**Kick-off: spring dividers, 150 mm size**

Our layout-tool customers, mostly metalworkers and cabinetmakers, want spring dividers for scribing arcs and stepping off equal spaces. Their complaint about the usual kind is the time spent winding the adjuster for every large change. We plan 10,000 a year as a mid-priced tool: cost matters, but it must feel precise.

**Use**
- The 150 mm size is measured from pivot to point, as the trade does, within 1 mm.
- The points must touch when closed and open to at least 135 mm, with nothing coming off.
- One turn of the adjuster may move the points no more than 2.5 mm.
- A change from closed to fully open should take 5 seconds or less, without tools.
- A setting should hold without a locking step, against 2 N at a point, inward or outward.
- The points must mark mild steel and be easy to rehone on an oilstone.

**Loads**
- 20 N on a point along the tool, when it is pressed into a punch mark.
- 5 N on a point, square to the plane of the legs, when scribing.
- Users keep turning after the points have met. Allow for 0.1 N·m on the adjuster, without lasting damage.
- 4,000 changes through the whole range.

**Size and surroundings**
- It is twirled between finger and thumb, so no more than 65 g.
- It must lie in a tray 210 mm long.
- It lives on a bench among chips, cutting oil and damp hands.
- Any threads must be ISO metric.

The tool mates with nothing but a rule and a punch mark. Processes and suppliers are open. Please come back with a layout, a process for each piece and an honest check against this list.

---

## What the brief fixes

Two 150 mm legs must swing from touching to 135 mm apart, about 53° between them. The adjuster must be fine in use and fast for large changes, which pull against each other. The load cases are 20 N along the tool, 5 N sideways at a point, and a nut forced with 0.1 N·m after the points meet. The last pulls the screw with about 0.1/(0.2 × 0.003) = 167 N.

## Where the screw crosses the legs

The screw crosses 38 mm from the fulcrum. The points then move 3.9 to 4.2 times as far as the nut.

- At 30 mm, a 0.5 mm pitch already gives 0.5 × 150/30 = 2.5 mm a turn with the points shut, and more as they open. That breaks the limit.
- At 60 mm, an opening of 135 mm needs about 53 mm of nut travel instead of 33, on a screw that already sticks out.

The thread is M3 × 0.5, which gives 2.0 to 2.1 mm a turn. A 0.6 pitch would reach 2.54 mm. The lead angle is 3.4°, against a friction angle of about 8.5°, so the thread locks itself.

Each leg carries a post that swivels as the legs open, so the screw never binds. The anchor post holds the screw's head and the guide post slides along it.

## A fulcrum that keeps both points in one plane

| Option | Result |
|---|---|
| Overlapping legs on a rivet | 2.4 mm legs put the points 2.4 mm out of plane unless each is joggled |
| Legs side by side on a loose spool | Flat legs, one piece turned over for the other side |

I take the spool. Each leg has an arc seat of 5 mm diameter on a 4.9 mm waist, and 8 mm flanges overlap both faces. A C-shaped bow hooks into notches 2 mm behind the fulcrum. Its pull seats the legs on the spool and swings the points apart, so one spring does both jobs and no rivet is needed.

The legs' inner edges stand 1.1 mm off the middle, so they converge and the points meet first. The tails are bevelled at 30° and still clear each other by about 0.4 mm at full opening.

## How strong the bow can be

The bow is 0.9 mm strip, 10 mm wide at the crown, curled 27° further than it sits so that it still pulls when the legs are wide open. I estimate a pull of 69 N shut and 24 N wide open, still to be tested.

The crown is the weak section, because the handle's slot leaves 8.1 mm of width: 6 × 69 × 20.3/(8.1 × 0.9²) = 1,280 MPa. The slot's long side runs round the bow. Turned across it, the stress would be 1,460 MPa.

This limits how firmly a setting holds. Shut, an inward push of 69 × 1.95/150 = 0.9 N at a point unloads the nut. Holding 2 N needs 154 N of pull, so strip about 1.2 mm thick and about 1,670 MPa, near the steel's tensile strength. The bow must be wider instead, at least 10 × 154/69 = 22 mm plus an allowance for the jaws' push, fixed once both forces are measured; 22 mm adds about 5 g but no stress.

## Fine by turning, fast by sliding

| Option | Result |
|---|---|
| Solid nut | 38 mm of travel is 76 turns |
| Half nut on a hinge pin, with its own spring | Fast, but more small pieces to make and fit |
| Slit nut closed by a sleeve | Two turned pieces; the jaws are their own springs |

I take the third. The nut's stem is slit into four jaws, set open by 0.35 mm at the nose. The bow's force pushes the sleeve's 20° cone over them and shuts them on the thread. Squeezing the legs lifts the guide post away. The jaws then push the sleeve about 1 mm forward and clear the thread, and the nut slides.

As the jaws shut, the sleeve also seats on the nut's head. Without that seat, all of a forced nut's load would wedge the jaws on the screw. A barb on each jaw catches a lip in the sleeve when open, so the two travel together.

## Legs light enough to twirl

The legs are 7 × 2.4 mm. Steel 3 mm thick would bring the tool to about 66 g, over the limit.

Sideways, the post hole is the weak section away from the point: 5 × 112/(4 × 2.4²/6) = 146 MPa. The point is honed to 30° over its last millimetre or so. One millimetre behind the tip the stress is about 190 MPa.

## Pieces, materials and processes

| Piece | Material | Process, and what it asks |
|---|---|---|
| Leg, 2 | Steel C45 | Blank with a blunt nose, drill and ream, harden the point, grind and hone, oil; one thickness |
| Fulcrum spool | Brass C360 | Turn; one blade sizes both flanks of the groove |
| Bow spring | Spring steel | Pierce, blank, curl, harden, temper, blacken, oil; a generous bend radius |
| Handle | Brass C260 | Turn, knurl, mill the spigot, peen; ductile metal |
| Anchor and guide posts | Brass C260 | Turn one blank, cross drill, countersink the anchor, rivet |
| Screw | Steel C10C | Head, roll thread and knurl, blacken, oil; a neck wider than the thread, and crests in the lower half of their tolerance |
| Closing sleeve | Brass C360 | Turn in one chucking, so that seat and cone agree |
| Split nut | Brass C260, hard drawn | Tap in the solid bar, turn, knurl, slit, set open on a taper pin; a bore in the upper half of its tolerance |
| End ball | Brass C360 | Drill, tap, form turn |

At 10,000 a year, blanking dies and a heading tool pay for themselves, while the brass comes from bar. No finished components are bought, only strip, bar, wire, threadlocker and oil.

## Putting it together

1. Press the screw into the anchor post. Rivet one post loosely into each leg.
2. Peen the handle into the bow.
3. Slide the guide post along the screw and lay the spool between the seats.
4. With the legs wide open, spread the bow and let it in behind the hooks.
5. Push the nut into the sleeve, slide both on to the screw, and fix the ball with threadlocker.
6. Close the points, dress them to equal length, stone their inner edges to meet flat over the last 3 mm and oil the joints.

## Check against the brief

| Target | Verdict |
|---|---|
| 150 mm, within 1 mm | Met: 150.0 mm |
| Points touch; open to 135 mm | Opening met: 154 mm, where the nut stops on the ball; touching missed when play sets the points aside |
| 2.5 mm a turn | Met: 2.1 mm at worst |
| Full change in 5 s | To be tested: within the limits that the thread needs, the open jaws clear it by an estimated 0.24 − 0.22 = 0.02 mm |
| Holds 2 N at a point | Outward met, as the thread's 3.4° is under the 8.5° of friction; inward missed, at about 0.9 to 1.3 N |
| Marks mild steel, rehones | Points hardened to 50–55 HRC; to be tested |
| 20 N along the tool | To be tested: fully open it pulls the screw with 20 × 77/30.4 = 51 N, or 10 MPa, and puts 60 MPa in the leg, which both bear, but a push on one point alone also bends the bow |
| 5 N sideways | Leg met: 146 MPa at the post hole, where normalised C45 yields at about 340 MPa; spool flanges and bow ends to be tested |
| 0.1 N·m on the nut | To be tested: the leg sees about 260 MPa, but the jaws are close to yield |
| 4,000 full changes | To be tested; estimated 5,000 to 10,000 |
| 65 g | To be tested: 57 g as drawn, about 62 g with a 22 mm bow, and more with its allowance |
| 210 mm tray | Met: 189 mm |
| Damp hands, oil, chips | To be tested; the bright legs rely on oil |
| ISO metric threads | Met: M3 × 0.5 |
| Mid-priced | Not costed: pieces, dies and fitting must be priced at 10,000 a year before release |

Weak spots, all still open:

- The spool's 0.04 mm of play lets each point move 0.04/7.2 × 150 = 0.8 mm aside. A thin spring washer must hold both legs flat on one flange, lightly enough for the bow to swing them, with the other flange as a solid stop. It must be open-sided to go on the waist, in a groove wider by its thickness; its force has to be worked out. Under 5 N the leg also springs about 3.4 mm. Whether that feels precise enough must be asked of the buyer, since a thicker leg adds weight.
- An inward push of about 0.9 N at a point can free the quick nut.
- At the inner end of their thread the jaws lift an estimated 0.24 mm, where an average thread needs 0.22 mm and a tight one, at about 0.25 mm, would drag. The screw's crests must therefore keep to the lower half of their tolerance and the nut's bore to the upper half, so that none needs over 0.22 mm. The model doesn't carry these limits yet; with only 0.02 mm to spare, the lift must also be measured.
- A forced nut presses the points together with 167 × 38/150 = 42 N, which may blunt them if only the tips meet. Their inner edges are therefore stoned to meet flat over the last 3 mm. That gives about 1.7 mm² and, borne evenly, 42/1.7 = 25 MPa; whether the tips stay sharp is to be tested.

## Points that slip or miss

The model that follows has neither the wider bow nor the spool's spring washer. Both hold up its release.

design.py (build123d, millimetres) builds the pieces and their assembly, and ends with product, the parts list, where each made piece names the folder of its shop programs.

FILE: design.py
"""Spring dividers, 150 mm, with a quick nut. They lie flat: fulcrum on the z axis, handle toward +x."""
from math import asin, atan2, cos, degrees, radians, sin, sqrt, tan

from build123d import *


# Legs: x runs from the fulcrum toward the tail, y outward
REACH, TAIL, LEG_W = 150, 10.5, 7
LEG_T = 2.4                         # ground on both faces
INNER = 1.1                         # fulcrum to inner edge
OUTER = INNER + LEG_W
POINT_ANGLE, POINT_L, KNEE_R = 15.5, 15, 30
TAPER_L, TAPER_R = 40, 200
FACET_ANGLE, APEX = 6, 1.5          # flank and faces taper toward an apex so far beyond the point
TIP_ANGLE = 30                      # the point itself is honed blunter, both ways
MEET_L = 3                          # the inner edges are stoned to meet flat so far behind the point
POINT_Y = INNER * REACH / (REACH - MEET_L)  # that flat lies in a plane through the fulcrum
TAIL_ANGLE, TAIL_END, CORNER_R = 30, 1.7, 0.5
SEAT_D, WAIST_D = 5, 4.9            # the legs' seats cup the spool's waist
NOTCH_X, NOTCH_DEPTH, NOTCH_R = 2, 2.3, 0.8
RAMP_ANGLE = 25                     # the notch's front flank from square; its square rear flank hooks the bow
POST_AT = (-38, INNER + LEG_W / 2)
POST_HOLE = 3
PLAY = 0.05                         # running fits

# Spool
FLANGE_D, FLANGE_T, FLANGE_CONE = 8, 1, 0.7
GROOVE_W, FLANK_TOL = LEG_T + 0.04, 0.02  # one blade sizes both flanks, which keep the points in one plane

# Bow and handle
BOW_R, BOW_T, BOW_W = 10.7, 0.9, 10  # inside radius as fitted, thickness, and width at the crown
BOW_TAPER = 4.5                     # both edges run in toward the ends
BOW_FREE = 27                       # degrees that it is curled further than it sits
FORK_W, FORK_DEPTH = LEG_T + PLAY, 2  # each end straddles its leg
BAR_W, WINDOW_L = 1.3, 2.2          # a bar that turns in the notch, and behind it a window for the leg's hook
CROWN_SLOT = (2.9, 1.9)             # oblong and filled by the peened spigot, so that the handle turns the bow
PEEN_D, PEEN_H = 3.4, 0.7
HANDLE_D, HANDLE_L, NECK_D, NECK_L, HANDLE_CHAMFER = 5.5, 16, 4, 3.5, 0.6

# Posts
POST_D, POST_H, POST_EDGE_R = 6.5, 6.4, 1.3
SCREW_H = 3.3                       # screw's axis over the legs' faces
RIVET_D, RIVET_H, RIVET_BORE = 4.2, 0.5, 2  # a hollow tail, rolled over without swelling the shank

# Screw, ISO metric M3 x 0.5, and ball
THREAD, PITCH, CLEAR_D, SCREW_L = 3, 0.5, 3.2, 71
SCREW_HEAD_D, SCREW_RIM, SCREW_SUNK = 4, 0.2, 0.5  # its head, countersunk in the anchor post
KNURL_D, KNURL_L = 3.3, 4           # a knurled neck, pressed into that post
BALL_D, BALL_FLAT = 6, 2.4
BALL_GRIP, BALL_TAP, BALL_DRILL = 3, 3.75, 4.5

# Quick nut: z runs from the sleeve's nose toward the ball. The nut's stem is slit into four jaws that spring open.
# The bow presses the sleeve's cone on their noses and shuts them on the thread. With the legs squeezed they push
# the sleeve off, stand clear of the crests, and the nut slides along the screw.
SLEEVE_D1, SLEEVE_D2, SLEEVE_L = 5.8, 6.9, 12
HEAD_AT = SLEEVE_L                  # as the jaws shut the sleeve seats on the head, so a forced nut can't wedge them
HEAD_D, HEAD_T, EDGE = 10, 3.5, 0.3
CONE_AT, CONE_D, CONE_ANGLE = 0.7, 4.4, 20  # the closing cone, too steep to stick
CHAMBER_D, RECESS_W = 4.7, 1        # room for the open jaws: it widens with the outside, under a 0.8 wall, to a recess
LIP_D, RELEASE = 4.3, 1.2           # the lip behind the recess, and the sleeve's travel
NOSE_D, KNEE_D, NOSE_L = 3.4, 3.7, 2.5  # the noses' cone, and the length of their thread
BARB_D, BARB_L = 4.25, 4.6          # each jaw rises to a barb; shut, the barbs pass the lip, and open they catch it
STEM_D, LAND_L, ROOT_D = 3.85, 1.5, 4.15  # behind the barbs a land, one blade wide; from it the jaws thicken to their roots
SLIT_W, SLIT_END = 1.2, HEAD_AT - 0.2
JAW_FREE = 0.35                     # each jaw is set so much further out at its nose than it sits

SPREAD = 6.5                        # each leg's angle from the middle, as set

LEVEL = BOW_W / 2                   # the legs' middle plane
NOTCH_AT = (NOTCH_X, OUTER - NOTCH_DEPTH + NOTCH_R)  # centre of the notch's root
CONE_SLOPE = tan(radians(CONE_ANGLE))
DRILL_POINT = 0.6                   # depth of a 118 degree point for each mm of radius
CONE_END = CONE_AT + (CONE_D - CLEAR_D) / 2 / CONE_SLOPE
NOSE_AT = CONE_AT + (NOSE_D - CLEAR_D) / 2 / CONE_SLOPE
NOSE_CONE = (KNEE_D - NOSE_D) / 2 / CONE_SLOPE
LIP_AT = NOSE_AT + BARB_L + RELEASE + 0.02  # the barbs tilt back as they open
RECESS_AT = LIP_AT - RECESS_W
CROWN_R, BOW_MID = BOW_R + BOW_T, BOW_R + BOW_T / 2
UP = (Align.CENTER, Align.CENTER, Align.MIN)


def on_leg(point, spread=SPREAD):
    """Where a point of the far leg lies; the near leg mirrors it."""
    return Vector(*point).rotate(Axis.Z, -spread)


BOW_END = on_leg(NOTCH_AT)
BOW_X = BOW_END.X + sqrt(BOW_MID**2 - BOW_END.Y**2)
BOW_MOUTH = degrees(asin(BOW_END.Y / BOW_MID) - sqrt(NOTCH_R**2 - (BOW_T / 2)**2) / BOW_MID)  # half the open angle of the C


def leg_outline():
    """Corners as (x, y, radius), from the point along the inner edge and back along the outer."""
    heel = OUTER - TAIL_END
    root = NOTCH_AT[1] - NOTCH_R / tan(radians(RAMP_ANGLE / 2))
    hook = NOTCH_X + NOTCH_R
    return [(-REACH - APEX, INNER, 0), (TAIL - (heel - INNER) / tan(radians(TAIL_ANGLE)), INNER, 0),
            (TAIL, heel, CORNER_R), (TAIL, OUTER, CORNER_R),
            (hook, OUTER, CORNER_R), (hook, root, NOTCH_R), (hook - (OUTER - root) * tan(radians(RAMP_ANGLE)), OUTER, CORNER_R),
            (TAPER_L - REACH, OUTER, TAPER_R),
            (POINT_L - REACH, INNER + (POINT_L + APEX) * tan(radians(POINT_ANGLE)), KNEE_R)]


def make_leg():
    with BuildPart() as leg:
        with BuildSketch() as outline:
            Polygon(*[corner[:2] for corner in leg_outline()], align=None)
            for x, y, radius in leg_outline():
                if radius:
                    fillet(outline.vertices().sort_by_distance((x, y))[0], radius)
            Circle(SEAT_D / 2, mode=Mode.SUBTRACT)
            with Locations(POST_AT):
                Circle(POST_HOLE / 2, mode=Mode.SUBTRACT)
        extrude(amount=LEG_T / 2, both=True)
        for x, angle in ((-REACH - APEX, FACET_ANGLE), (-REACH, TIP_ANGLE / 2)):
            for side in (1, -1):
                split(bisect_by=Plane((x, 0, 0), z_dir=(-tan(radians(angle)), 0, side)), keep=Keep.BOTTOM)
        split(bisect_by=Plane((-REACH, POINT_Y, 0), z_dir=(-POINT_Y, -REACH, 0)), keep=Keep.BOTTOM)
        split(bisect_by=Plane((-REACH, POINT_Y, 0), z_dir=(-tan(radians(TIP_ANGLE)), 1, 0)), keep=Keep.BOTTOM)
    return leg.part


def make_spool():
    waist, groove = WAIST_D / 2, GROOVE_W / 2
    with BuildPart() as spool:
        with BuildSketch(Plane.XZ):
            Polygon((0, 0), (waist, 0), (waist, groove), (FLANGE_D / 2, groove), (FLANGE_D / 2, groove + FLANGE_T),
                    (0, groove + FLANGE_T + FLANGE_CONE), align=None)
            mirror(about=Plane.XZ)
        revolve(axis=Axis.Z)
    return spool.part


def make_bow():
    end = 180 - BOW_MOUTH
    with BuildPart() as bow:
        with BuildSketch(Plane.XZ.rotated((0, 0, -end))):
            with Locations((BOW_MID, 0)):
                Rectangle(BOW_T, BOW_W)
        revolve(axis=Axis.Z, revolution_arc=2 * end)
        for side in (1, -1):
            with BuildSketch(Plane.XZ.rotated((0, 0, side * end))):
                with Locations((BOW_MID, 0)):
                    Rectangle(BOW_T, BOW_W)
                    Rectangle(BOW_T, FORK_W, mode=Mode.SUBTRACT)
            extrude(amount=-side * FORK_DEPTH)
            with PolarLocations(BOW_MID, 1, side * (end - degrees((BAR_W + WINDOW_L / 2) / BOW_MID))):
                Box(2 * BOW_T, WINDOW_L, FORK_W, mode=Mode.SUBTRACT)
        for side in (1, -1):
            split(bisect_by=Plane((BOW_MID, 0, side * BOW_W / 2), z_dir=(-tan(radians(BOW_TAPER)), 0, side)), keep=Keep.BOTTOM)
        with BuildSketch(Plane.YZ):
            SlotOverall(*CROWN_SLOT)
        extrude(amount=2 * BOW_R, mode=Mode.SUBTRACT)
    return bow.part


def make_handle():
    """The bow's crown is at z = 0. The shoulder is a saddle on it, and the peened head lies against its inside."""
    with BuildPart() as handle:
        Cone(NECK_D / 2, HANDLE_D / 2, NECK_L, align=UP)
        extrude(handle.faces().sort_by(Axis.Z)[-1], HANDLE_L - NECK_L)  # knurled
        chamfer(handle.edges().sort_by(Axis.Z)[-1], HANDLE_CHAMFER)
        extrude(handle.faces().sort_by(Axis.Z)[0], BOW_T / 2)
        with Locations((0, 0, -BOW_T - PEEN_H)):
            Cylinder(PEEN_D / 2, PEEN_H, align=UP)
        fillet(handle.edges().sort_by(Axis.Z)[0], PEEN_H - 0.2)
        with BuildSketch(Plane.YZ):
            with Locations((0, -CROWN_R)):
                Circle(CROWN_R)
                Circle(BOW_R, mode=Mode.SUBTRACT)
        extrude(amount=HANDLE_D, both=True, mode=Mode.SUBTRACT)
        with BuildSketch():
            SlotOverall(*CROWN_SLOT, rotation=90)
        extrude(amount=-BOW_T - PEEN_H / 4)
    return handle.part


def make_guide_post():
    """It stands on the leg's face at z = 0, and its cross hole runs along y."""
    with BuildPart() as part:
        Cylinder(POST_D / 2, POST_H, align=UP)
        fillet(part.edges().sort_by(Axis.Z)[-1], POST_EDGE_R)
        with BuildSketch():
            Circle((POST_HOLE - PLAY) / 2)
        extrude(amount=-LEG_T - PLAY)
        with BuildSketch(Plane.XY.offset(-LEG_T - PLAY)):
            Circle(RIVET_D / 2)
            Circle(RIVET_BORE / 2, mode=Mode.SUBTRACT)
        extrude(amount=-RIVET_H)
        fillet(part.edges().group_by(Axis.Z)[0], RIVET_H - 0.1)
        with Locations((0, 0, SCREW_H)):
            Cylinder(CLEAR_D / 2, 2 * POST_D, rotation=(90, 0, 0), mode=Mode.SUBTRACT)
    return part.part


def make_anchor_post():
    with BuildPart() as anchor:
        add(make_guide_post())
        with Locations(Plane((0, POST_D / 2, SCREW_H), z_dir=(0, 1, 0))):
            CounterSinkHole(CLEAR_D / 2, SCREW_HEAD_D / 2 + SCREW_RIM + SCREW_SUNK, depth=POST_D, counter_sink_angle=90)
    return anchor.part


def screw_outline(shank, point):
    """Half its section, from the head at z = 0."""
    head, neck = SCREW_HEAD_D / 2, KNURL_D / 2
    return [(0, 0), (head, 0), (head, SCREW_RIM), (neck, SCREW_RIM + head - neck), (neck, KNURL_L), (shank / 2, KNURL_L + 2 * EDGE),
            (shank / 2, SCREW_L - EDGE), (shank / 2 - point, SCREW_L), (0, SCREW_L)]


def make_screw():
    with BuildPart() as screw:
        with BuildSketch(Plane.XZ):
            Polygon(*screw_outline(THREAD, EDGE), align=None)
        revolve(axis=Axis.Z)
    return screw.part


def make_sleeve():
    with BuildPart() as sleeve:
        with BuildSketch(Plane.XZ) as section:
            Polygon((CLEAR_D / 2, 0), (SLEEVE_D1 / 2, 0), (SLEEVE_D2 / 2, SLEEVE_L), (LIP_D / 2, SLEEVE_L),
                    (LIP_D / 2, LIP_AT), (CHAMBER_D / 2, LIP_AT), (CHAMBER_D / 2, RECESS_AT), (CONE_D / 2, CONE_END),
                    (CLEAR_D / 2, CONE_AT), align=None)
            chamfer(section.vertices().sort_by(Axis.X)[-1], EDGE)
        revolve(axis=Axis.Z)
    return sleeve.part


def make_nut():
    """With its jaws shut."""
    with BuildPart() as nut:
        with Locations((0, 0, HEAD_AT)):
            Cylinder(HEAD_D / 2, HEAD_T, align=UP)  # knurled
        chamfer(nut.edges().filter_by(GeomType.CIRCLE), EDGE)
        with BuildSketch(Plane.XZ):
            Polygon((0, NOSE_AT), (NOSE_D / 2, NOSE_AT), (KNEE_D / 2, NOSE_AT + NOSE_CONE), (BARB_D / 2, NOSE_AT + BARB_L),
                    (STEM_D / 2, NOSE_AT + BARB_L), (STEM_D / 2, NOSE_AT + BARB_L + LAND_L), (ROOT_D / 2, HEAD_AT),
                    (0, HEAD_AT), align=None)
        revolve(axis=Axis.Z)
        with Locations((0, 0, HEAD_AT + HEAD_T)):
            CounterBoreHole(THREAD / 2, CLEAR_D / 2, HEAD_AT + HEAD_T - NOSE_AT - NOSE_L)
        with PolarLocations(0, 2, angular_range=180):
            Box(HEAD_D, SLIT_W, SLIT_END, align=UP, mode=Mode.SUBTRACT)
    return nut.part


def make_ball():
    """Its flat is at z = 0."""
    with BuildPart() as ball:
        with Locations((0, 0, BALL_FLAT)):
            Sphere(BALL_D / 2)
        split(bisect_by=Plane.XY)
        Cylinder(THREAD / 2, BALL_TAP, align=UP, mode=Mode.SUBTRACT)
        Cylinder((THREAD - PITCH) / 2, BALL_DRILL, align=UP, mode=Mode.SUBTRACT)
    return ball.part


if __name__ == "__main__":
    leg = make_leg()
    post_x, post_y, _ = on_leg(POST_AT)
    face = LEVEL + LEG_T / 2
    axis_z = face + SCREW_H
    screw_y = post_y + POST_D / 2 - SCREW_SUNK
    sleeve_y = -post_y - POST_D / 2
    ball_y = screw_y - SCREW_L + BALL_GRIP

    def on_screw(y):
        return Pos(post_x, y, axis_z) * Rot(90, 0, 0)

    assembly = Compound(children=[
        Pos(0, 0, LEVEL) * Rot(0, 0, -SPREAD) * leg,  # Leg-1
        Pos(0, 0, LEVEL) * Rot(0, 0, SPREAD) * Rot(180, 0, 0) * leg,  # Leg-2
        Pos(0, 0, LEVEL) * make_spool(),  # Fulcrum spool-1
        Pos(BOW_X, 0, LEVEL) * make_bow(),  # Bow spring-1
        Pos(BOW_X + CROWN_R, 0, LEVEL) * Rot(0, 90, 0) * make_handle(),  # Handle-1
        Pos(post_x, post_y, face) * make_anchor_post(),  # Anchor post-1
        Pos(post_x, -post_y, face) * make_guide_post(),  # Guide post-1
        on_screw(screw_y) * make_screw(),  # Screw-1
        on_screw(sleeve_y) * make_sleeve(),  # Closing sleeve-1
        on_screw(sleeve_y) * make_nut(),  # Split nut-1
        on_screw(ball_y) * make_ball(),  # End ball-1
    ])

    shut = -degrees(atan2(POINT_Y, REACH))
    nut_in = 2 * (on_leg(POST_AT, shut).Y - post_y)
    nut_out = sleeve_y - HEAD_AT - HEAD_T - ball_y
    point = list(on_leg((-REACH, POINT_Y, LEVEL)))
    nose = [post_x, sleeve_y, axis_z]
    jaw_root, jaw_open = (ROOT_D + CLEAR_D) / 4 / sqrt(2), degrees(JAW_FREE / (SLIT_END - NOSE_AT))
    flanks = [[(WAIST_D + FLANGE_D) / 4, 0, side * GROOVE_W / 2] for side in (1, -1)]
    turns = 360 / PITCH
    Z, ALONG = [0, 0, 1], [0, -1, 0]

    def thread(male, start, end):
        return [{"male": male, "d": THREAD, "pitch": PITCH, "from": start, "to": end}]

    product = {
        "name": "Spring dividers, 150 mm, with quick nut",
        "yearly": 10000,
        "pieces": {
            "Leg": {"folder": "leg", "material": "steel C45", "finish": "steel"},
            "Fulcrum spool": {"folder": "spool", "material": "brass C360", "finish": "brass"},
            "Bow spring": {"folder": "bow", "material": "spring steel", "finish": "blackened steel", "flexible": True},
            "Handle": {"folder": "handle", "material": "brass C260", "finish": "brass", "set": True},
            "Anchor post": {"folder": "anchor_post", "material": "brass C260", "finish": "brass", "set": True},
            "Guide post": {"folder": "guide_post", "material": "brass C260", "finish": "brass", "set": True},
            "Screw": {"folder": "screw", "material": "cold-heading steel C10C", "finish": "blackened steel",
                      "threads": thread(True, [0, 0, KNURL_L + 2 * PITCH], [0, 0, SCREW_L])},
            "Closing sleeve": {"folder": "sleeve", "material": "brass C360", "finish": "brass"},
            # The nut is turned from hard-drawn bar, so that its jaws spring
            "Split nut": {"folder": "nut", "material": "brass C260", "finish": "brass",
                          "threads": thread(False, [0, 0, NOSE_AT], [0, 0, NOSE_AT + NOSE_L])},
            "End ball": {"folder": "ball", "material": "brass C360", "finish": "brass",
                         "threads": thread(False, [0, 0, 0], [0, 0, BALL_TAP])},
        },
        # Bow and spool are not joined: the bow flexes and rides in the notches, about 3 further out when wide open
        "bodies": {"frame": ["Fulcrum spool-1", "Bow spring-1", "Handle-1"], "far leg": ["Leg-1"], "near leg": ["Leg-2"],
                   "screw": ["Anchor post-1", "Screw-1", "End ball-1"], "nut": ["Split nut-1"],
                   "sleeve": ["Closing sleeve-1"], "guide": ["Guide post-1"]},
        "joins": [["Handle-1", "Bow spring-1", "stake"], ["Screw-1", "Anchor post-1", "press"],
                  ["End ball-1", "Screw-1", "glue"]],  # threadlocker
        # No hinge turns all round: each follows the nut through 31 degrees, and the bow keeps the legs symmetric
        # With its jaws open the nut is pushed through the same range without turning; only the turning is listed
        "joints": [
            {"name": "far leg", "type": "hinge", "on": "frame", "moves": "far leg", "at": [0, 0, LEVEL], "axis": Z},
            {"name": "near leg", "type": "hinge", "on": "frame", "moves": "near leg", "at": [0, 0, LEVEL], "axis": Z},
            {"name": "swivel", "type": "hinge", "on": "far leg", "moves": "screw", "at": [post_x, post_y, LEVEL], "axis": Z},
            {"name": "nut", "type": "screw", "on": "screw", "moves": "nut", "at": nose, "axis": ALONG,
             "pitch": PITCH, "range": [nut_in * turns, nut_out * turns], "after": {"release": 0}},
            {"name": "release", "type": "slide", "on": "nut", "moves": "sleeve", "at": nose, "axis": [0, 1, 0],
             "range": [0, RELEASE], "after": {"nut": 0}},
            {"name": "guide", "type": "slide", "on": "screw", "moves": "guide", "at": [post_x, -post_y, axis_z], "axis": ALONG},
        ],
        "loops": [{"between": ["guide", "near leg"], "at": [post_x, -post_y, LEVEL], "axis": Z},
                  {"between": ["guide", "sleeve"], "at": nose, "axis": ALONG}],  # pressed face to face, both riding on the screw
        "limbs": [{"name": f"jaw {n}", "of": "Split nut-1",
                   "box": [[(x - 1) * BARB_D, (z - 1) * BARB_D, 0], [(x + 1) * BARB_D, (z + 1) * BARB_D, SLIT_END]],
                   "at": [post_x + x * jaw_root, sleeve_y - SLIT_END, axis_z + z * jaw_root], "axis": [z, 0, -x], "range": [0, jaw_open]}
                  for n, (x, z) in enumerate([(1, 1), (-1, 1), (-1, -1), (1, -1)], 1)],
        # Set open by JAW_FREE, each jaw presses outward on the cone
        "followers": [{"joint": f"jaw {n}", "between": [f"jaw {n}", "Closing sleeve-1"], "toward": 1} for n in (1, 2, 3, 4)],
        "stops": [{"joint": "nut", "at": nut_in * turns, "between": ["Leg-1", "Leg-2"]},
                  {"joint": "nut", "at": nut_out * turns, "between": ["Split nut-1", "End ball-1"]},
                  *[{"joint": "release", "at": at, "between": ["Closing sleeve-1", "Split nut-1"]} for at in (0, RELEASE)]],
        "springs": [{"copy": "Bow spring-1", "from": ["far leg", [BOW_END.X, BOW_END.Y, LEVEL]], "to": ["near leg", [BOW_END.X, -BOW_END.Y, LEVEL]]}],
        "order": [
            {"put": ["Leg-1"]},
            {"group": "anchor", "steps": [{"put": ["Anchor post-1"]}, {"put": ["Screw-1"], "from": [0, 1, 0], "travel": 75}]},
            {"put": ["@anchor"], "from": Z, "travel": 10},
            {"put": ["Fulcrum spool-1"], "from": ALONG, "travel": 10},
            {"group": "near leg", "steps": [{"put": ["Leg-2"]}, {"put": ["Guide post-1"], "from": Z, "travel": 10}]},
            {"put": ["@near leg"], "from": ALONG, "travel": 60},
            {"group": "bow", "steps": [{"put": ["Bow spring-1"]}, {"put": ["Handle-1"], "from": [1, 0, 0], "travel": 10}]},
            # The bow is spread with pliers and let in behind the hooks while the legs stand wide open
            {"put": ["@bow"], "from": [1, 0, 0], "travel": 20},
            {"group": "quick nut", "steps": [{"put": ["Split nut-1"]}, {"put": ["Closing sleeve-1"], "from": [0, 1, 0], "travel": 15}]},
            {"put": ["@quick nut"], "from": ALONG, "travel": 55},
            {"put": ["End ball-1"], "from": ALONG, "travel": 10},
        ],
        "show": [{"move": {"nut": nut * turns, "release": release}, "seconds": seconds}
                 for nut, release, seconds in ((0, RELEASE, 0.5), (0, 0, 0.5), (nut_out, 0, 2), (nut_in, 0, 2), (0, 0, 1))],
        "tolerances": {"Fulcrum spool": {"general": "ISO 2768-mK", "datums": [flanks[0]],
                                         "features": [{"at": flank, "place": FLANK_TOL} for flank in flanks]}},
        "stands": False,  # held by its handle
        "spec": {"size": [188, None, None], "grams": 60,
                 "work": [{"drive": "nut", "by": "finger", "out": "near leg", "travel": 30}],
                 # Pressing a point in, its drag when scribing, and the fingers on the nut
                 "loads": [{"on": "Leg-1", "newtons": 20, "way": [1, 0, 0], "at": point},
                           {"on": "Leg-1", "newtons": 5, "way": Z, "at": point},
                           {"joint": "nut", "newton_metres": 0.1}]},
    }
